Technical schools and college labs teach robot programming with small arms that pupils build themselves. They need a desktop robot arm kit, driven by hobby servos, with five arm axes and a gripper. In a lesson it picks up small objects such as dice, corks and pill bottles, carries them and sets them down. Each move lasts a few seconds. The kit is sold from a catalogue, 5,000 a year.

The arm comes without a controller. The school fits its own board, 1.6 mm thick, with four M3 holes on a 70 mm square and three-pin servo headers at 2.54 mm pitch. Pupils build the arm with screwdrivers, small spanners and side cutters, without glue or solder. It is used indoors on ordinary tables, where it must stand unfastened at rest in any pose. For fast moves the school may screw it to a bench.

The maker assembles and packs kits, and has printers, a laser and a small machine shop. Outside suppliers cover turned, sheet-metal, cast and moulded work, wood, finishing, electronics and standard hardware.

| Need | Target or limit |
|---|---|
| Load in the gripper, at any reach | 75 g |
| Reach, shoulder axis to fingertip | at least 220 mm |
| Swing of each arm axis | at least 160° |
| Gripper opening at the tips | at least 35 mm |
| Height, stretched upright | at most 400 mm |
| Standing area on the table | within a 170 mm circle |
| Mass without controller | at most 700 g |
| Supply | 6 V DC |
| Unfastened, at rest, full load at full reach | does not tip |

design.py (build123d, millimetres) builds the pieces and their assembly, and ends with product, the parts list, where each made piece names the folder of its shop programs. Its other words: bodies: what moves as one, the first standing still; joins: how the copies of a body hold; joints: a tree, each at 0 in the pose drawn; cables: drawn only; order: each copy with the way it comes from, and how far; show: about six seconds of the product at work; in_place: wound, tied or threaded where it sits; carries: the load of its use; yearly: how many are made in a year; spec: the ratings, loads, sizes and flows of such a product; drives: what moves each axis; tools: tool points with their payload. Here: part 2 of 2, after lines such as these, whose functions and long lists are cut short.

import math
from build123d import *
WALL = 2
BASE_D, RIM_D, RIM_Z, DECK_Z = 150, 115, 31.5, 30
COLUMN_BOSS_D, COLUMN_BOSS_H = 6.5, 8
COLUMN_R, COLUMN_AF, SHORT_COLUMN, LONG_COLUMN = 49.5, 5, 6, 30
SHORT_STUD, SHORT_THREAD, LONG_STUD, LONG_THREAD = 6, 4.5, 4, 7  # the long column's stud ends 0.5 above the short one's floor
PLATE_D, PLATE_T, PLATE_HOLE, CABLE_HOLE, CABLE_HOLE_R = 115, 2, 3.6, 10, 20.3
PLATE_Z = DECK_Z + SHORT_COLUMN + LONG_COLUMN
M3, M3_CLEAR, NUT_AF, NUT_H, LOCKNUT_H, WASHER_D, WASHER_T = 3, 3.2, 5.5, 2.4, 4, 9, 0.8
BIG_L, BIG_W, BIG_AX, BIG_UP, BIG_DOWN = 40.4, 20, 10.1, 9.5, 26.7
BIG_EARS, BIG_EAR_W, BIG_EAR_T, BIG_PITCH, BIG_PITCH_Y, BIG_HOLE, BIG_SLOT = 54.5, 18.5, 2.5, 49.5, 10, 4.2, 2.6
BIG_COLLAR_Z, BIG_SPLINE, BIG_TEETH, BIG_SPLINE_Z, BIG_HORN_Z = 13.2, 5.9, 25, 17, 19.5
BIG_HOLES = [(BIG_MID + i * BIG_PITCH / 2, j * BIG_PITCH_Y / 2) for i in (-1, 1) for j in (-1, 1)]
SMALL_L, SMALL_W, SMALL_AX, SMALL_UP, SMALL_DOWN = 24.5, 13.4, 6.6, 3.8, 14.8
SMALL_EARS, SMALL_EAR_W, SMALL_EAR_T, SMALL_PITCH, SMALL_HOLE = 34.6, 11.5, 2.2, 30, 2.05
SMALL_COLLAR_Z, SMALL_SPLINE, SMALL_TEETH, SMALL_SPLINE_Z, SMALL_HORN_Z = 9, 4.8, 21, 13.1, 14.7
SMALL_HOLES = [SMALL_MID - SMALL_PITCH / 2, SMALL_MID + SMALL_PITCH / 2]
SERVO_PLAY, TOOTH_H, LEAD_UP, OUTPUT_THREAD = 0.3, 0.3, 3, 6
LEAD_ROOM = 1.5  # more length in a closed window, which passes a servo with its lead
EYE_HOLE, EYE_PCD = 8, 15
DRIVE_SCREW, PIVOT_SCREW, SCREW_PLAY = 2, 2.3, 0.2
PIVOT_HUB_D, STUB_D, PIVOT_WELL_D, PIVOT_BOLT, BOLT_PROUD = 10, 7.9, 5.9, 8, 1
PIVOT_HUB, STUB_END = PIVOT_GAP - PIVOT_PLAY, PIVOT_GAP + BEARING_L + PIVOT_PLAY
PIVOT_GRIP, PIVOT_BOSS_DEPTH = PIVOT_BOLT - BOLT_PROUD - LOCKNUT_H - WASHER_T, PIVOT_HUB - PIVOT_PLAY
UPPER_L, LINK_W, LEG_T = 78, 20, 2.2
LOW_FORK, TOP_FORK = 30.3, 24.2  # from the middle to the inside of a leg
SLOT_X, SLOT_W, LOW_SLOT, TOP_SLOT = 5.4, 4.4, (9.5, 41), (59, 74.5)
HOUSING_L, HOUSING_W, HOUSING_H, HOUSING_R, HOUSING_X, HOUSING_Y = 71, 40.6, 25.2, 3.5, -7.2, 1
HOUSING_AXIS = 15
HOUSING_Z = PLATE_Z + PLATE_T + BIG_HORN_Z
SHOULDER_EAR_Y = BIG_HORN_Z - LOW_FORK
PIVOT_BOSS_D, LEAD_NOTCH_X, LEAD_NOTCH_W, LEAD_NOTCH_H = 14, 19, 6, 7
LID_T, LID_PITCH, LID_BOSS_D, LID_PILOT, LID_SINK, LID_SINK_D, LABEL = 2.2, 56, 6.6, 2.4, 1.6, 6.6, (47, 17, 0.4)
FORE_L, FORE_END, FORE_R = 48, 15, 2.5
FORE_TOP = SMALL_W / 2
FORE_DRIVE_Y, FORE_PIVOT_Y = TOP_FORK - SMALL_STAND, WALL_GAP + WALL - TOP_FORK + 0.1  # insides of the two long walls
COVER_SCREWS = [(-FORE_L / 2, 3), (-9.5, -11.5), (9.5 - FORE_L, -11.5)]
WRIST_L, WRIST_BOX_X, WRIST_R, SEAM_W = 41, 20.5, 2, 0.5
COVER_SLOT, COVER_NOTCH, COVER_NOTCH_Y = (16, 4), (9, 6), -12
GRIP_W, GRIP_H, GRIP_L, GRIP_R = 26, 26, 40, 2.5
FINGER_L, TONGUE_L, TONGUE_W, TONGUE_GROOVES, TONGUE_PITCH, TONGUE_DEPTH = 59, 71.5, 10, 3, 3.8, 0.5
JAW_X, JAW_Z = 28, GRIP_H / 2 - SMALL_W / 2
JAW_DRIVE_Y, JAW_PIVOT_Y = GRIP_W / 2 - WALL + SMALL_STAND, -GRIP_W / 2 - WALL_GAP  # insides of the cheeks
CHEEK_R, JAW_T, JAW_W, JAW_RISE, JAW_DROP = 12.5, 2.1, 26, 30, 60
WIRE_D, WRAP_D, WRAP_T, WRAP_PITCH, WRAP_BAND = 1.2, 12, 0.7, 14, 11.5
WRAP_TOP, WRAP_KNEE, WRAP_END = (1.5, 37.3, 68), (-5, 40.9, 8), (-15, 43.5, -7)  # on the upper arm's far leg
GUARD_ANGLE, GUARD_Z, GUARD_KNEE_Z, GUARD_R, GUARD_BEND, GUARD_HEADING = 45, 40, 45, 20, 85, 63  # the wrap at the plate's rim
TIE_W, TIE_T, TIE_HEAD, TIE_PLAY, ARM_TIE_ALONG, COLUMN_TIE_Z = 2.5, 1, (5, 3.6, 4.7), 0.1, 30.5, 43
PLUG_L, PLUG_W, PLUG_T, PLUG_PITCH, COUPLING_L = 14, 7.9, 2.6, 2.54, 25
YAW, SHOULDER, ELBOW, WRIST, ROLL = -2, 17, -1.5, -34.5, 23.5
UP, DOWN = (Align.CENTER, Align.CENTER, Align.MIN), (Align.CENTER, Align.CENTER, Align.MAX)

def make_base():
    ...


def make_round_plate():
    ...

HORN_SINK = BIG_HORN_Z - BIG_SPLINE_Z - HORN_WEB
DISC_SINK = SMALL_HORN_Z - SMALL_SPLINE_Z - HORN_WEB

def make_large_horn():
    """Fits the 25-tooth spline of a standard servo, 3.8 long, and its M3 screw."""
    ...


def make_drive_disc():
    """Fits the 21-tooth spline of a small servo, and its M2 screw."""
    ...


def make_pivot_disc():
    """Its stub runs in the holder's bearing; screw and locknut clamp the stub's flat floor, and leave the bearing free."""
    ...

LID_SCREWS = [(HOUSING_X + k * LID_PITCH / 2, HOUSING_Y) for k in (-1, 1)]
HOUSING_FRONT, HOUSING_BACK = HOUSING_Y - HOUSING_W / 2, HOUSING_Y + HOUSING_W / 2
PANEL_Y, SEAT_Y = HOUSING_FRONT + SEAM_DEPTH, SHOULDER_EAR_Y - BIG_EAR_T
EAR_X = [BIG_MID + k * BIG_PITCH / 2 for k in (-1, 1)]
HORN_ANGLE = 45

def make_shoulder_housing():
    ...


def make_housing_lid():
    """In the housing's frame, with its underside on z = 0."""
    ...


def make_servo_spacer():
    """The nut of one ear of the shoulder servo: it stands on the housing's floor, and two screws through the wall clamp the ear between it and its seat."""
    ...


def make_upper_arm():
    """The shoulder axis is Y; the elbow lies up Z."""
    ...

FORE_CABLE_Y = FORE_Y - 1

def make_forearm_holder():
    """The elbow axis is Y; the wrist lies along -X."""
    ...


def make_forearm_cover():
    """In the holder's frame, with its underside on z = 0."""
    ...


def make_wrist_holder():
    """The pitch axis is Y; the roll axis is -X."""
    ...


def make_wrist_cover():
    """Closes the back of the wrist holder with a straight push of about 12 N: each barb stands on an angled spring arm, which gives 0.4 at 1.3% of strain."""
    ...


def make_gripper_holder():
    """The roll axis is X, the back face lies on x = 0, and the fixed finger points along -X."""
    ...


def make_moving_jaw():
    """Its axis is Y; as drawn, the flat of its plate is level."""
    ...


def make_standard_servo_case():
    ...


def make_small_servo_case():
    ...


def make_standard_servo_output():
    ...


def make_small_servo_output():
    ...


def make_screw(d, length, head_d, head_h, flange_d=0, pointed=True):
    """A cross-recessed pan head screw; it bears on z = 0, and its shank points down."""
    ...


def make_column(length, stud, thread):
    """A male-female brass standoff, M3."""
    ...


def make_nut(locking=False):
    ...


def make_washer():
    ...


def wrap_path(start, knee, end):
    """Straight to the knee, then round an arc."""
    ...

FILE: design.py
GUARD_OFF = (WRAP_D + COLUMN_AF) / 2 + 0.4  # from the far column's axis
GUARD_FOOT = Vector(0, COLUMN_R, GUARD_Z) + Vector(GUARD_OFF, 0).rotate(Axis.Z, GUARD_ANGLE)
GUARD_KNEE = GUARD_FOOT + Vector(0, 0, GUARD_KNEE_Z - GUARD_Z)
GUARD_MOUTH = GUARD_KNEE + (Vector(GUARD_R, 0, 0) + Vector(-GUARD_R, 0, 0).rotate(Axis.Y, GUARD_BEND)).rotate(Axis.Z, GUARD_HEADING)
WRAP = (wrap_path(WRAP_TOP, WRAP_KNEE, WRAP_END), Vector(0, 1, 0))
GUARD = (wrap_path(GUARD_FOOT, GUARD_KNEE, GUARD_MOUTH), Vector(0, 1, 0).rotate(Axis.Z, GUARD_HEADING))


def in_wrap(wrap, along):
    """The plane across the bundle that far along a wrap; the flat leads lie one on another along its Y."""
    path, stack = wrap
    way = path.tangent_at(along / path.length)
    return Plane(path.position_at(along / path.length), x_dir=stack.cross(way), z_dir=way)


def spiral(wrap):
    """A helically slit tube, as it lies round the leads."""
    run = wrap[0].length - WRAP_BAND
    steps, sections = round(run / WRAP_PITCH * 10), []
    for k in range(steps + 1):
        start = run * k / steps
        turn = Rot(0, 0, 360 * start / WRAP_PITCH)
        corners = [(start, 0), (start + WRAP_BAND, 0), (start + WRAP_BAND, WRAP_T), (start, WRAP_T)]
        sections.append([(in_wrap(wrap, along).location * turn * Pos(WRAP_D / 2 - depth, 0, 0)).position for along, depth in corners])
    rails = [Edge.make_spline(list(points), parameters=list(range(steps + 1))) for points in zip(*sections)]
    faces = [Face.make_surface_from_curves(rails[k - 1], rails[k]) for k in range(4)]
    ends = [Face.make_surface_from_curves(Edge.make_line(a, b), Edge.make_line(d, c)) for a, b, c, d in (sections[0], sections[-1])]
    return Solid(Shell(faces + ends)).fix()


def make_spiral_wrap():
    return spiral(WRAP)


def make_rim_wrap():
    """A second length of the wrap, which keeps the leads off the plate's rim and the column; it is cut square below its tie."""
    length = spiral((wrap_path(GUARD_FOOT - Vector(0, 0, WRAP_PITCH), GUARD_KNEE, GUARD_MOUTH), GUARD[1]))
    return length.split(Plane.XY.offset(GUARD_Z), Keep.TOP)


def cable_tie(bar):
    """A tie drawn tight round a wrap on the Z axis and a bar of that section; its head lies opposite the bar."""
    with BuildSketch(mode=Mode.PRIVATE) as held:
        Circle(WRAP_D / 2 + 0.02)
        add(bar)
    with BuildPart() as tie:
        with BuildSketch():
            loop = make_hull(held.edges(), mode=Mode.PRIVATE)
            offset(loop, TIE_T)
            add(loop, mode=Mode.SUBTRACT)
        extrude(amount=TIE_W / 2, both=True)
        with Locations((0, WRAP_D / 2 + 0.2, 0)):
            Box(*TIE_HEAD, align=(Align.CENTER, Align.MIN, Align.CENTER))
    return tie.part


ARM_TIE = Plane(in_wrap(WRAP, ARM_TIE_ALONG).origin, x_dir=in_wrap(WRAP, 0).x_dir, z_dir=in_wrap(WRAP, 0).z_dir).location
COLUMN_TIE = Pos(GUARD_FOOT.X, GUARD_FOOT.Y, COLUMN_TIE_Z) * Rot(0, 0, GUARD_ANGLE - 90)


def make_arm_tie():
    """Through the two slots of the upper arm's far leg, round the bar between them."""
    bar = (ARM_TIE.inverse() * Pos(0, LOW_FORK + LEG_T / 2, ARM_TIE.position.Z)).position
    return cable_tie(Pos(bar.X, bar.Y) * RectangleRounded(2 * SLOT_X - SLOT_W + 4 * TIE_PLAY, LEG_T + 2 * TIE_PLAY, TIE_PLAY))


def make_column_tie():
    """Round the far column's hexagon."""
    return cable_tie(Pos(0, -GUARD_OFF) * RegularPolygon(COLUMN_AF / 2 + 0.01, 6, major_radius=False, rotation=-GUARD_ANGLE))


def make_servo_plug():
    """A JR-type socket housing, three poles at 2.54, keyed by two chamfers; the wires enter at z = 0."""
    with BuildPart() as plug:
        with BuildSketch() as section:
            Rectangle(PLUG_W, PLUG_T)
            chamfer(section.vertices().group_by(Axis.Y)[-1], 0.6)
        extrude(amount=PLUG_L)
        with Locations((0, 0, PLUG_L)):
            with GridLocations(PLUG_PITCH, 1, 3, 1):
                Box(1, 1, 6, align=DOWN, mode=Mode.SUBTRACT)
    return plug.part


def make_extension_coupling():
    """A servo's plug on the pins of its extension lead; the two housings are drawn as one."""
    with BuildPart() as coupling:
        with BuildSketch():
            RectangleRounded(PLUG_W, PLUG_T, 0.5)
        extrude(amount=COUPLING_L)
    return coupling.part


# ---------------------------------------------------------------- where the links stand

TURRET = Pos(0, 0, HOUSING_Z) * Rot(0, 0, YAW)
ARM = TURRET * Pos(0, 0, HOUSING_AXIS) * Rot(0, SHOULDER, 0)
FORE = ARM * Pos(0, 0, UPPER_L) * Rot(0, ELBOW, 0)
FORK = FORE * Pos(-FORE_L, 0, 0) * Rot(0, WRIST, 0)
HAND = FORK * Pos(-WRIST_L - SMALL_HORN_Z, 0, 0) * Rot(ROLL, 0, 0)
JAW = HAND * Pos(-JAW_X, 0, JAW_Z)


def facing(frame, at, z_dir, x_dir=(1, 0, 0)):
    return frame * Location(Plane(at, x_dir=x_dir, z_dir=z_dir))


NEAR, FAR, AHEAD, BELOW = (0, -1, 0), (0, 1, 0), (-1, 0, 0), (0, 0, -1)
EAR_Y = FORE_DRIVE_Y - SMALL_EAR_T

# Servo cases
BIG_CASES = [Pos(0, 0, PLATE_Z + PLATE_T) * Rot(0, 0, -90), facing(TURRET, (0, SHOULDER_EAR_Y, HOUSING_AXIS), NEAR)]
SMALL_CASES = [facing(FORE, (0, EAR_Y, 0), FAR), facing(FORE, (-FORE_L, EAR_Y, 0), FAR, AHEAD), facing(FORK, (-WRIST_L, 0, 0), AHEAD, NEAR),
               facing(JAW, (0, JAW_DRIVE_Y - SMALL_HORN_Z, 0), FAR, AHEAD)]

# Faces of horns and discs, each turned with the link that is screwed to it; its key points along its X
SLOPE = JAW * Rot(0, JAW_RISE, 0)
HORNS = [TURRET * Rot(0, 0, HORN_ANGLE), facing(ARM, (0, -LOW_FORK, 0), NEAR)]
DISCS = [facing(ARM, (0, TOP_FORK, UPPER_L), FAR), facing(FORK, (0, TOP_FORK, 0), FAR), facing(HAND, (0, 0, 0), AHEAD, BELOW), facing(SLOPE, (0, JAW_DRIVE_Y, 0), FAR, BELOW)]
PIVOTS = [facing(ARM, (0, LOW_FORK, 0), FAR), facing(ARM, (0, -TOP_FORK, UPPER_L), NEAR), facing(FORK, (0, -TOP_FORK, 0), NEAR), facing(SLOPE, (0, JAW_PIVOT_Y, 0), NEAR, BELOW)]
ALONG_KEY, ACROSS_KEY = (0, 180), (90, 270)


def round_eye(face, wall, angles=ALONG_KEY):
    """Places of the horn screws that go through a wall into the disc on that face."""
    return [face * Rot(0, 0, a) * Pos(EYE_PCD / 2, 0, wall) for a in angles]


COLUMNS = [Rot(0, 0, 90 * k) * Pos(COLUMN_R, 0, 0) for k in range(4)]
FLIP = Rot(180, 0, 0)

# The six plugs lie on the base's deck, where the buyer's board goes
PLUG_X, PLUG_Y, PLUG_Z = [-10 + 9 * k for k in range(6)], 20, DECK_Z + PLUG_T / 2
PLUGS = [Pos(x, PLUG_Y, PLUG_Z) * Rot(90, 0, 0) for x in PLUG_X]

# The four small servos' extension leads are plugged on inside the wrap, two above and two below
COUPLINGS = {"elbow": 0, "jaw": 0, "roll": 34, "wrist": 34}  # how far down the wrap
LAYERS, LAYER_SHIFT, STACK = {"elbow": -3, "roll": -1, "jaw": 1, "wrist": 3}, 0.85, 1.8


def layer(name, along):
    """Where that lead lies across the wrap: the stack steps aside to keep each pair of couplings in the bore."""
    return LAYERS[name] + (LAYER_SHIFT if along < COUPLINGS["roll"] else -LAYER_SHIFT)


if __name__ == "__main__":
    short_column, long_column = make_column(SHORT_COLUMN, SHORT_STUD, SHORT_THREAD), make_column(LONG_COLUMN, LONG_STUD, LONG_THREAD)
    big_case, big_output, small_case, small_output = make_standard_servo_case(), make_standard_servo_output(), make_small_servo_case(), make_small_servo_output()
    large_horn, drive_disc, pivot_disc, spacer = make_large_horn(), make_drive_disc(), make_pivot_disc(), make_servo_spacer()
    m3x6, m3x8 = make_screw(M3, 6, 5.6, 2.4, pointed=False), make_screw(M3, PIVOT_BOLT, 5.6, 2.4, pointed=False)
    m2x6 = make_screw(DRIVE_SCREW, 6, 3.5, 1.8, 5, pointed=False)
    small_screw, large_screw = make_screw(DRIVE_SCREW, 6, 3.5, 1.8, 5), make_screw(PIVOT_SCREW, 6, 3.9, 2, 5.6)
    pan_screw, cover_screw, ear_screw = make_screw(PIVOT_SCREW, 6, 4.4, 1.9), make_screw(2.3, 8, 4.4, 1.9), make_screw(2.6, 6, 4.9, 2.15)
    lid_screw, spacer_screw = make_screw(M3, 10, 5.7, 2.5), make_screw(3.5, 16, 6.6, 2.9)
    nut, locknut, washer = make_nut(), make_nut(locking=True), make_washer()
    plug, coupling = make_servo_plug(), make_extension_coupling()
    assembly = Compound(children=[
        Location() * make_base(),  # Base-1
        *[at * Pos(0, 0, DECK_Z) * Rot(0, 0, 30) * short_column for at in COLUMNS],  # Short column
        *[at * Pos(0, 0, DECK_Z + SHORT_COLUMN) * long_column for at in COLUMNS],  # Long column
        Pos(0, 0, PLATE_Z) * make_round_plate(),  # Round plate-1
        *[at * Pos(0, 0, PLATE_Z + PLATE_T) * m3x6 for at in COLUMNS],  # Plate screw
        *[at * big_case for at in BIG_CASES],  # Standard servo case
        *[at * Pos(0, 0, -BIG_HORN_Z) * big_output for at in HORNS],  # Standard servo output
        *[BIG_CASES[0] * Pos(x, y, BIG_EAR_T) * m3x8 for x, y in BIG_HOLES],  # Servo bolt
        *[BIG_CASES[0] * Pos(x, y, -PLATE_T) * FLIP * nut for x, y in BIG_HOLES],  # Nut
        *[at * large_horn for at in HORNS],  # Large horn
        TURRET * make_shoulder_housing(),  # Shoulder housing-1
        *[BIG_CASES[1] * Pos(x, 0, 0) * spacer for x in EAR_X],  # Servo spacer
        *[BIG_CASES[1] * Pos(x, y, SHOULDER_EAR_Y - PANEL_Y) * spacer_screw for x, y in BIG_HOLES],  # Spacer screw
        TURRET * Pos(0, 0, HOUSING_H) * make_housing_lid(),  # Housing lid-1
        *[TURRET * Pos(x, y, HOUSING_H + LID_T - LID_SINK - 0.4) * lid_screw for x, y in LID_SCREWS],  # Lid screw
        ARM * make_upper_arm(),  # Upper arm-1
        FORE * make_forearm_holder(),  # Forearm holder-1
        FORE * Pos(0, 0, FORE_TOP) * make_forearm_cover(),  # Forearm cover-1
        *[FORE * Pos(x, y, FORE_TOP) * cover_screw for x, y in COVER_SCREWS],  # Cover screw
        FORK * make_wrist_holder(),  # Wrist holder-1
        facing(FORK, (-WRIST_BOX_X, 0, 0), (1, 0, 0), FAR) * make_wrist_cover(),  # Wrist cover-1
        HAND * make_gripper_holder(),  # Gripper holder-1
        JAW * make_moving_jaw(),  # Moving jaw-1
        *[at * small_case for at in SMALL_CASES],  # Small servo case
        *[at * Pos(0, 0, -SMALL_HORN_Z) * small_output for at in DISCS],  # Small servo output
        *[at * drive_disc for at in DISCS],  # Drive disc
        *[at * Pos(x, 0, SMALL_EAR_T + wall) * ear_screw for at, wall in zip(SMALL_CASES[:2] + SMALL_CASES[3:], (WALL + 0.09, WALL + 0.09, WALL)) for x in SMALL_HOLES],  # Ear screw
        *[SMALL_CASES[2] * Pos(x, 0, SMALL_EAR_T) * small_screw for x in SMALL_HOLES],  # Roll servo screw
        *[at * pivot_disc for at in PIVOTS],  # Pivot disc
        *[at * Pos(0, 0, PIVOT_GRIP - STUB_END) * m3x8 for at in PIVOTS],  # Pivot screw
        *[at * Pos(0, 0, -STUB_END) * FLIP * washer for at in PIVOTS],  # Washer
        *[at * Pos(0, 0, -STUB_END - WASHER_T) * FLIP * locknut for at in PIVOTS],  # Locknut
        *[at * Pos(0, 0, -HORN_SINK) * m3x6 for at in HORNS],  # Horn centre screw
        *[at * Pos(0, 0, -DISC_SINK) * m2x6 for at in DISCS],  # Disc centre screw
        *[at * small_screw for at in round_eye(HORNS[0], WALL, ALONG_KEY + ACROSS_KEY) + round_eye(HORNS[1], LEG_T)],  # Horn screw
        *[at * small_screw for eye_of in zip(DISCS, (LEG_T, LEG_T, WALL + 0.1, JAW_T), [ACROSS_KEY] * 2 + [ALONG_KEY] * 2) for at in round_eye(*eye_of)],  # Disc screw
        *[at * large_screw for at in round_eye(PIVOTS[0], LEG_T) + round_eye(PIVOTS[2], LEG_T) + round_eye(PIVOTS[3], JAW_T, ACROSS_KEY)],  # Pivot disc screw
        *[at * pan_screw for at in round_eye(PIVOTS[1], LEG_T, (90, 180, 270))],  # Elbow disc screw
        ARM * make_spiral_wrap(),  # Spiral wrap-1
        Location() * make_rim_wrap(),  # Rim wrap-1
        ARM * ARM_TIE * make_arm_tie(),  # Arm tie-1
        COLUMN_TIE * make_column_tie(),  # Column tie-1
        *[ARM * in_wrap(WRAP, along).location * Pos(0, layer(name, along), 0) * coupling for name, along in COUPLINGS.items()],  # Extension coupling
        *[at * plug for at in PLUGS],  # Servo plug
    ])


# ---------------------------------------------------------------- leads

FRAMES = {"base": Location(), "turret": TURRET, "upper arm": ARM, "forearm": FORE, "wrist": FORK, "hand": HAND, "jaw": JAW}
X, Y, Z = (1, 0, 0), (0, 1, 0), (0, 0, 1)


def point(frame, at=(0, 0, 0)):
    return (frame * Pos(at)).position


def way(frame, direction):
    return (point(frame, direction) - point(frame)).normalized()


def xyz(vector):
    return [round(v, 3) for v in vector]


def via(body, at, heading, across, frame=None, pitch=WIRE_D):
    """A station of a flat lead: where it is, where it heads, and the step from ground to supply to signal wire."""
    frame = frame or FRAMES[body]
    heading, across = way(frame, heading), way(frame, across)
    return body, point(frame, at), heading, (across - heading * across.dot(heading)).normalized() * pitch


def outlet(body, case, reach, down):
    return via(body, (reach - 1.5, 0, LEAD_UP - down), X, Y, case)


def plugged(k):
    """Into plug k, whose ground pole lies toward -X."""
    return via("base", (PLUG_X[k], PLUG_Y, PLUG_Z), NEAR, X, pitch=PLUG_PITCH)


def wrapped(name, start, end):
    """Down the arm's wrap; the wires spread to the poles where they meet a coupling."""
    steps = (COUPLINGS["jaw"] + COUPLING_L, COUPLINGS["roll"], COUPLINGS["roll"] + COUPLING_L, WRAP[0].length - 10)
    poles = (COUPLINGS[name], COUPLINGS[name] + COUPLING_L)
    return [via("upper arm", (0, layer(name, along), 0), Z, X, ARM * in_wrap(WRAP, along).location, PLUG_PITCH if along in poles else WIRE_D)
            for along in sorted({start, *[s for s in steps if start < s < end], end})]


def stacked(body, at, heading, k):
    """A station of lead k in a stack of five that stand on edge, and whose middle lies at that place."""
    return via(body, Vector(at) + Vector(heading).cross(Vector(Z)).normalized() * STACK * (k - 2), heading, Z)


def to_plug(k):
    """Lead k goes out in a loop that stays slack through the whole swing of turret and shoulder, down the rim's wrap, and in to its plug."""
    length = GUARD[0].length
    return [stacked("turret", (-18, 62, 0), (0.7, 0.7, -0.1), k), stacked("base", (22, 60, 82), (1, 0, -0.2), k), stacked("base", (36, 78, 71), (-0.5, 1, -0.3), k),
            *[via("base", (0, STACK * (k - 2), 0), BELOW, AHEAD, in_wrap(GUARD, along).location) for along in (length, 0.7 * length, 0.4 * length, 0)],
            via("base", (GUARD_FOOT.X + 1.5 - 2 * (k - 2), 46, 34), (-0.1 * (k - 2), -1, 0), Z), plugged(4 - k)]


def lead(stations, colours=("#5a2e1c", "#c62f1e", "#e8892a")):
    """Ground, supply and signal wire of a flat lead."""
    return [{"d": WIRE_D, "finish": f"{colour} plastic", "through": [[body, xyz(at + step * k), xyz(heading)] for body, at, heading, step in stations]}
            for k, colour in enumerate(colours, -1)]


def from_forearm(name, out, across):
    """Out of the forearm's back and along it, inside the circle that clears the upper arm's web; then in a loop round the far leg, and into the wrap."""
    y = layer(name, 0)
    return [via("forearm", (FORE_END - 2.5, FORE_CABLE_Y - out, 0), X, across), via("forearm", (FORE_END + 1.7 + out, FORE_CABLE_Y + 4.2, 0), Y, across),
            via("forearm", (FORE_END + 1.7 + out, 13, 0), Y, across), via("upper arm", (21 + 1.5 * out, 25, 64 - 1.5 * out), (0.1, 1, -0.2), X),
            via("upper arm", (18.5, 37 + y, 70), (-0.3, 0.1, 1), X), via("upper arm", (9.5, WRAP_TOP[1] + y, 77), AHEAD, Z), *wrapped(name, 0, COUPLINGS[name])]


def from_wrist(name):
    """Along the far side of the forearm, outside the forks, in a loop for wrist and elbow, and into the wrap."""
    y = layer(name, 0)
    return [via("forearm", (-36, 50 + y, -16), (1, -0.1, 0.3), BELOW), via("upper arm", (-9, 39 + y, 78), (1, -0.25, 0), BELOW), *wrapped(name, 0, COUPLINGS[name])]


def extension(name, k):
    return lead(wrapped(name, COUPLINGS[name] + COUPLING_L, WRAP[0].length) + to_plug(k))


LEADS = [
    *lead([outlet("base", BIG_CASES[0], BIG_AX, BIG_DOWN), via("base", (-5.5, -15, 43.5), (-1, -0.5, -0.2), (0.3, -1, 0.5)), via("base", (-12, -21, 41), (0, -1, -0.4), (0.5, 0, 1)),
           via("base", (-3, -26, 38), X, Z), via("base", (14, -22, 40), X, Z), via("base", (30, -24, 38), (1, 0.3, 0), Z), via("base", (41, 0, 39), Y, X), via("base", (PLUG_X[5] + 2, 20, 43), Y, X),
           via("base", (PLUG_X[5] + 1, PLUG_Y + 6.5, 37), (-0.2, 0, -1), X), plugged(5)], ("#1c1c1c", "#c62f1e", "#e8e8e8")),
    *lead([outlet("turret", BIG_CASES[1], BIG_AX, BIG_DOWN), via("turret", (16, 13.5, 17), (1, 0.4, 0.6), Z), via("turret", (LEAD_NOTCH_X, HOUSING_BACK, 21), Y, Z),
           via("turret", (21, 26.5, 13), BELOW, X), via("turret", (18, 30, -6), (-0.6, 0.5, -0.7), (1, 1, 0)), via("turret", (-18, 46, -10), (-1, 0.8, 0.3), Z), *to_plug(0)]),
    *lead([outlet("forearm", SMALL_CASES[0], SMALL_AX, SMALL_DOWN), *from_forearm("elbow", 0, BELOW)]),
    *lead([outlet("forearm", SMALL_CASES[1], SMALL_AX, SMALL_DOWN), via("forearm", (-58.4, -6.2, 0), NEAR, Z), via("forearm", (-54.4, -10.2, 0), X, Z),
           via("forearm", (-42, -7, 0), X, Z), via("forearm", (2, -7, 0), X, Z), *from_forearm("wrist", 1.5, Z)]),
    # The roll servo's lead crosses under the wrist's box, ahead of all that the forearm sweeps
    *lead([outlet("wrist", SMALL_CASES[2], SMALL_AX, SMALL_DOWN), via("wrist", (-27.5, -11, -1.5), (0.6, -0.8, -0.5), (0.5, 0, 1)),
           via("wrist", (-20.5, COVER_NOTCH_Y, -6), (1, 0.1, -0.6), Y), via("wrist", (-18, -9, -19), (0, 0, -1), (0.9, 0.5, 0)),
           via("wrist", (-15.5, -13.5, -24.5), (0.5, -0.9, 0), (0.9, 0.5, 0)), via("wrist", (-13, -18, -19.5), Z, (0.9, 0.5, 0)), via("wrist", (-13.5, -13, -14.8), Y, X),
           via("wrist", (-16, 29, -14), Y, BELOW), *from_wrist("roll")]),
    *lead([outlet("hand", SMALL_CASES[3], SMALL_AX, SMALL_DOWN), via("hand", (-41.5, 2, 5.5), (-0.5, 1, -0.1), Z), via("hand", (-42.5, 14.5, 1), (0.4, 0.8, -0.6), (1, 0, 1)),
           via("hand", (-28, 19, -9), X, Z), via("hand", (-10, 21, -10), (1, 0.5, -0.2), Z), via("wrist", (-49, 36, -6), (0.7, 1, 0.2), NEAR), via("wrist", (-20, 46, -8), (1, 0.2, -0.2), BELOW),
           *from_wrist("jaw")]),
    *[wire for k, name in enumerate(LAYERS, 1) for wire in extension(name, k)],
]


# ---------------------------------------------------------------- the product

def copies(name, *numbers):
    return [f"{name}-{n}" for n in numbers]


def moulded(folder, material="ABS", finish="#232226 plastic"):
    return {"folder": folder, "material": material, "finish": finish}


def tapping(d, length, flanged=False):
    if not flanged:
        return {"bought": f"TAPPING {d}x{length}", "finish": "nickel"}
    return {"bought": f"flanged cross-recess self-tapping screw {d} x {length}", "material": "steel", "finish": "nickel", "grams": round(0.07 * d * d, 2),
            "threads": [{"male": True, "d": d, "pitch": -round(0.4 * d, 2), "from": [0, 0, 0], "to": [0, 0, -length]}]}


def column(length, stud, thread, grams):
    return {"bought": f"male-female hexagon standoff M3 x {length} + {stud}, {COLUMN_AF} across flats, brass", "material": "brass", "finish": "brass", "grams": grams,
            "threads": [{"male": True, "d": M3, "pitch": 0.5, "from": [0, 0, 0], "to": [0, 0, -stud]},
                        {"male": False, "d": M3, "pitch": 0.5, "from": [0, 0, length], "to": [0, 0, length - thread]}]}


def output(unit, grams, d, pitch, top):
    return {"bought": unit, "material": "brass", "finish": "brass", "grams": grams,
            "threads": [{"male": False, "d": d, "pitch": pitch, "from": [0, 0, top], "to": [0, 0, top - OUTPUT_THREAD]}]}


def hinge(name, on, moves, frame, axis, low, high):
    return {"name": name, "type": "hinge", "on": on, "moves": moves, "at": xyz(point(frame)), "axis": [round(v, 6) for v in way(frame, axis)], "range": [low, high]}


def put(names, frame, direction=Z, travel=20):
    return {"put": names, "from": [round(v, 6) for v in way(frame, direction)], "travel": travel}


def slid(names, frame, *moves):
    """Several straight moves in that frame, from the place outward."""
    return {"put": names, "path": [xyz(point(frame, move) - point(frame)) for move in moves]}


def pivot_steps(k):
    """Pivot disc k, with its screw from outside and its washer and locknut from inside."""
    at, inward = PIVOTS[k - 1], (0, 0, -1)
    return [put([f"Pivot disc-{k}"], at), put([f"Pivot screw-{k}"], at), put([f"Washer-{k}"], at, inward, 8), put([f"Locknut-{k}"], at, inward, 8)]


def disc_step(k):
    return put([f"Drive disc-{k}"], DISCS[k - 1])


def disc_screws(k):
    """The centre screw of drive disc k, through the link's eye, and the two screws beside it."""
    return put([f"Disc centre screw-{k}", *copies("Disc screw", 2 * k - 1, 2 * k)], DISCS[k - 1], Z, 45)


def servo(size, k):
    return [f"{size} servo case-{k}", f"{size} servo output-{k}"]


def drive_side(k):
    return [f"Small servo output-{k}", f"Drive disc-{k}", f"Disc centre screw-{k}", *copies("Disc screw", 2 * k - 1, 2 * k)]


def pivot_side(k):
    return [f"Pivot disc-{k}", f"Pivot screw-{k}", f"Locknut-{k}", f"Washer-{k}"]


BIG_SERVO = "hobby servo standard 50 g, metal gears, 4.8 to 6 V, 0.9 N m, 1.6 A stall"
SMALL_SERVO = "hobby servo mini 12 g, metal gears, 4.8 to 6 V, 0.3 N m, 0.8 A stall"
BIG_DRIVE, SMALL_DRIVE = {"rated": 0.45, "peak": 0.9, "speed": 330}, {"rated": 0.15, "peak": 0.3, "speed": 550}
WRAP_STOCK = {"bought": "spiral cable wrap 12 mm, polyethylene", "material": "LDPE", "finish": "clear", "flexible": True}
TIE = {"bought": "cable tie 2.5 x 100, nylon, 80 N", "material": "pa66", "finish": "black plastic", "grams": 0.2, "flexible": True}
GROUND = Location()

product = {
    "name": "Six-servo desktop robot arm",
    "yearly": 5000,
    "pieces": {
        "Base": {"folder": "base", "material": "aluminium A380", "finish": "black paint",
                 "threads": [{"male": False, "d": M3, "pitch": 0.5, "from": xyz(point(at, (0, 0, DECK_Z))), "to": xyz(point(at, (0, 0, DECK_Z - COLUMN_BOSS_H)))} for at in COLUMNS]},
        "Round plate": {"folder": "round_plate", "material": "aluminium 5052-H32", "finish": "black anodised"},
        "Shoulder housing": moulded("shoulder_housing"),
        "Housing lid": moulded("housing_lid"),
        "Servo spacer": moulded("servo_spacer"),
        "Upper arm": moulded("upper_arm", "PA6-GF30"),
        "Forearm holder": moulded("forearm_holder"),
        "Forearm cover": moulded("forearm_cover"),
        "Wrist holder": moulded("wrist_holder"),
        "Wrist cover": moulded("wrist_cover"),
        "Gripper holder": moulded("gripper_holder"),
        "Moving jaw": moulded("moving_jaw"),
        "Large horn": moulded("large_horn", "acetal (POM)"),
        "Drive disc": moulded("drive_disc", "acetal (POM)", "white plastic"),
        "Pivot disc": moulded("pivot_disc", "acetal (POM)"),
        "Standard servo case": {"bought": BIG_SERVO, "material": "pa6, glass-filled", "finish": "black plastic", "grams": 49},
        "Standard servo output": output(BIG_SERVO, 1, M3, 0.5, BIG_SPLINE_Z),
        "Small servo case": {"bought": SMALL_SERVO, "material": "pa6, glass-filled", "finish": "black plastic", "grams": 11.6},
        "Small servo output": output(SMALL_SERVO, 0.4, DRIVE_SCREW, 0.4, SMALL_SPLINE_Z),
        "Short column": column(SHORT_COLUMN, SHORT_STUD, SHORT_THREAD, 1.1),
        "Long column": column(LONG_COLUMN, LONG_STUD, LONG_THREAD, 5.4),
        "Plate screw": {"bought": "ISO7045 M3x6", "finish": "nickel"},
        "Servo bolt": {"bought": "ISO7045 M3x8", "finish": "nickel"},
        "Pivot screw": {"bought": "ISO7045 M3x8", "finish": "nickel"},
        "Nut": {"bought": "ISO4032 M3"},
        "Locknut": {"bought": "ISO10511 M3"},
        "Washer": {"bought": "large or penny washer ISO7093 M3, 9 x 0.8, zinc steel", "material": "mild steel", "finish": "zinc steel", "grams": 0.35},
        "Spacer screw": {"bought": "TAPPING 3.5x16", "finish": "blackened steel"},
        "Lid screw": tapping(3, 10),
        "Cover screw": tapping(2.3, 8),
        "Ear screw": tapping(2.6, 6),  # cuts its thread in the servo's 2.2 ear, and carries 10 N across it
        "Roll servo screw": tapping(2, 6, flanged=True),  # passes the servo's ear, and leaves a wall of 1 to the window
        "Elbow disc screw": tapping(2.3, 6),
        "Horn centre screw": {"bought": "ISO7045 M3x6", "finish": "nickel"},
        "Pivot disc screw": tapping(2.3, 6, flanged=True),
        "Horn screw": tapping(2, 6, flanged=True),
        "Disc screw": tapping(2, 6, flanged=True),
        "Disc centre screw": {"bought": "flanged cross-recess pan head screw M2 x 6", "material": "steel", "finish": "nickel", "grams": 0.28,
                              "threads": [{"male": True, "d": DRIVE_SCREW, "pitch": 0.4, "from": [0, 0, 0], "to": [0, 0, -6]}]},
        "Spiral wrap": {**WRAP_STOCK, "grams": 1.2},
        "Rim wrap": {**WRAP_STOCK, "grams": 0.5},
        "Arm tie": TIE,
        "Column tie": TIE,
        "Extension coupling": {"bought": "servo extension lead's 3-pin plug and socket, 3 A", "material": "pa6", "finish": "black plastic", "grams": 0.8},
        "Servo plug": {"bought": "servo plug JR 3-pin 2.54 mm, 3 A", "material": "pa6", "finish": "black plastic", "grams": 0.4},
    },
    "bodies": {
        "base": ["Base-1"],
        "turret": ["Standard servo output-1", "Large horn-1", "Horn centre screw-1", *copies("Horn screw", 1, 2, 3, 4), "Shoulder housing-1", "Housing lid-1",
                   *copies("Lid screw", 1, 2), "Standard servo case-2", *copies("Servo spacer", 1, 2), *copies("Spacer screw", 1, 2, 3, 4)],
        "upper arm": ["Upper arm-1", "Standard servo output-2", "Large horn-2", "Horn centre screw-2", *copies("Horn screw", 5, 6), *pivot_side(1),
                      *copies("Pivot disc screw", 1, 2), *drive_side(1), *pivot_side(2), *copies("Elbow disc screw", 1, 2, 3),
                      "Spiral wrap-1", "Arm tie-1", *copies("Extension coupling", 1, 2, 3, 4)],
        "forearm": ["Forearm holder-1", "Forearm cover-1", *copies("Cover screw", 1, 2, 3), *copies("Small servo case", 1, 2), *copies("Ear screw", 1, 2, 3, 4)],
        "wrist": ["Wrist holder-1", "Wrist cover-1", *drive_side(2), *pivot_side(3), *copies("Pivot disc screw", 3, 4), "Small servo case-3", *copies("Roll servo screw", 1, 2)],
        "hand": ["Gripper holder-1", *drive_side(3), "Small servo case-4", *copies("Ear screw", 5, 6)],
        "jaw": ["Moving jaw-1", *drive_side(4), *pivot_side(4), *copies("Pivot disc screw", 5, 6)],
    },
    "joins": [["Wrist cover-1", "Wrist holder-1", "snap"], ["Arm tie-1", "Upper arm-1", "tie"], ["Arm tie-1", "Spiral wrap-1", "tie"],
              ["Column tie-1", "Long column-2", "tie"], ["Column tie-1", "Rim wrap-1", "tie"]],
    "joints": [
        hinge("base", "base", "turret", TURRET, Z, -90 - YAW, 90 - YAW),
        hinge("shoulder", "turret", "upper arm", ARM, Y, -90 - SHOULDER, 90 - SHOULDER),
        hinge("elbow", "upper arm", "forearm", FORE, Y, -30 - ELBOW, 150 - ELBOW),
        hinge("wrist pitch", "forearm", "wrist", FORK, Y, -90 - WRIST, 90 - WRIST),
        hinge("wrist roll", "wrist", "hand", HAND, X, -90 - ROLL, 90 - ROLL),
        hinge("jaw", "hand", "jaw", JAW, Y, -38, 27),  # shut, the floor of the jaw's notch lies on the tongue
    ],
    # Peak is a servo's stall torque, and rated half of it. No joint has a brake: without supply only the gears' friction holds it.
    "drives": [
        {"joint": "base", "by": servo("Standard", 1), **BIG_DRIVE},
        {"joint": "shoulder", "by": servo("Standard", 2), **BIG_DRIVE},
        {"joint": "elbow", "by": servo("Small", 1), **SMALL_DRIVE},
        {"joint": "wrist pitch", "by": servo("Small", 2), **SMALL_DRIVE},
        {"joint": "wrist roll", "by": servo("Small", 3), **SMALL_DRIVE},
        {"joint": "jaw", "by": servo("Small", 4), **SMALL_DRIVE},
    ],
    "carries": [{"on": ["Gripper holder-1"], "newtons": 0.8}],

    "tools": [{"on": "Gripper holder-1", "at": xyz(point(HAND, (-(FINGER_L + TONGUE_L) / 2, 0, WALL - GRIP_H / 2))), "payload_kg": 0.075}],
    # The kit is sold without controller, supply or stop button; its leads end in six plugs on the base's deck.
    # One rail, 4.8 to 6 V and 6.4 A with all six servos stalled, comes from the buyer's board, whose supply switch cuts all drives.
    # Each servo holds its own H-bridge and potentiometer, and takes ground, supply and a 50 Hz pulse by one flat lead of 26 AWG (2.2 A):
    #   wrist pitch 0.8 A, coupling 4 and plug 1; jaw 0.8 A, coupling 2 and plug 2; wrist roll 0.8 A, coupling 3 and plug 3;
    #   elbow 0.8 A, coupling 1 and plug 4; shoulder 1.6 A, plug 5; base 1.6 A, plug 6.
    # The standard servos come with leads of 300 and the small ones with 250, and four extension leads of 300 go on from the couplings.
    # Ties at the upper arm and at the far column take all pull off couplings and plugs. What a lead has to spare isn't drawn
    "cables": LEADS,
    "order": [
        put(["Base-1"], GROUND),
        put(copies("Short column", 1, 2, 3, 4), GROUND),
        put(copies("Long column", 1, 2, 3, 4), GROUND),
        {"group": "plate", "steps": [
            put(["Round plate-1"], GROUND), put(servo("Standard", 1), GROUND, Z, 40), put(copies("Servo bolt", 1, 2, 3, 4), GROUND),
            put(copies("Nut", 1, 2, 3, 4), FLIP), put(["Large horn-1"], GROUND), put(["Horn centre screw-1"], GROUND)]},
        put(["@plate"], GROUND, Z, 40),
        put(copies("Plate screw", 1, 2, 3, 4), GROUND),
        put(["Shoulder housing-1"], GROUND),
        put(copies("Horn screw", 1, 2, 3, 4), GROUND, Z, 35),
        *pivot_steps(1),
        put(servo("Standard", 2), GROUND, Z, 30),
        put(copies("Servo spacer", 1, 2), GROUND, Z, 30),
        put(copies("Spacer screw", 1, 2, 3, 4), BIG_CASES[1]),
        put(["Housing lid-1"], GROUND),
        put(copies("Lid screw", 1, 2), GROUND),
        put(["Large horn-2"], HORNS[1]),
        slid(["Upper arm-1"], ARM, (-22, 0, 0), (0, 0, 40)),
        put(["Horn centre screw-2", *copies("Horn screw", 5, 6)], HORNS[1]),
        put(copies("Pivot disc screw", 1, 2), PIVOTS[0]),
        {"group": "forearm", "steps": [
            put(["Forearm holder-1"], FORE), *pivot_steps(2), *pivot_steps(3), put(servo("Small", 1), FORE), put(servo("Small", 2), FORE),
            put(copies("Ear screw", 1, 2, 3, 4), FORE, Y), put(["Forearm cover-1"], FORE), put(copies("Cover screw", 1, 2, 3), FORE), disc_step(1), disc_step(2)]},
        slid(["@forearm"], ARM, (22, 0, 0), (0, 0, 30)),
        disc_screws(1),
        put(copies("Elbow disc screw", 1, 2, 3), PIVOTS[1]),
        {"group": "hand", "steps": [
            put(["Wrist holder-1"], FORK), slid(servo("Small", 3), FORK, (0, LEAD_ROOM / 2 - 0.1, 0), (-25, 0, 0)),
            put(copies("Roll servo screw", 1, 2), FORK, AHEAD), put(["Wrist cover-1"], FORK, X, 35),
            disc_step(3), put(["Gripper holder-1"], HAND, AHEAD), disc_screws(3), *pivot_steps(4),
            put(servo("Small", 4), HAND), put(copies("Ear screw", 5, 6), HAND, Y), disc_step(4), put(["Moving jaw-1"], SLOPE, Z, 35),
            disc_screws(4), put(copies("Pivot disc screw", 5, 6), PIVOTS[3])]},
        put(["@hand"], FORK, AHEAD, 30),
        disc_screws(2),
        put(copies("Pivot disc screw", 3, 4), PIVOTS[2]),
        # Plugs and couplings come crimped to their leads, and are only laid in place here
        {"put": copies("Servo plug", 1, 2, 3, 4, 5, 6), "path": [[0, 0, 4], [-RIM_D, 0, 0]]},
        *[put([f"Extension coupling-{k}"], ARM, Y) for k in (1, 3, 2, 4)],
        {"put": ["Spiral wrap-1", "Rim wrap-1"], "in_place": "wound"},
        {"put": ["Arm tie-1", "Column tie-1"], "in_place": "tied"},
    ],
    "show": [
        {"move": {"base": 35, "shoulder": -71, "elbow": 20, "wrist pitch": 15, "wrist roll": -ROLL, "jaw": 25}, "seconds": 1.3},
        {"move": {"jaw": -35}, "seconds": 0.5},
        {"move": {"shoulder": -15, "elbow": 65, "wrist pitch": -20}, "seconds": 1},
        {"move": {"base": -65, "wrist roll": 65}, "seconds": 1.2},
        {"move": {"shoulder": -76, "elbow": 25, "wrist pitch": 20, "wrist roll": -ROLL}, "seconds": 0.9},
        {"move": {"jaw": 25}, "seconds": 0.4},
        {"move": {"base": 0, "shoulder": 0, "elbow": 0, "wrist pitch": 0, "wrist roll": 0, "jaw": 0}, "seconds": 1.2},
    ],
    "spec": {"grams": 540, "volts": 6},
}
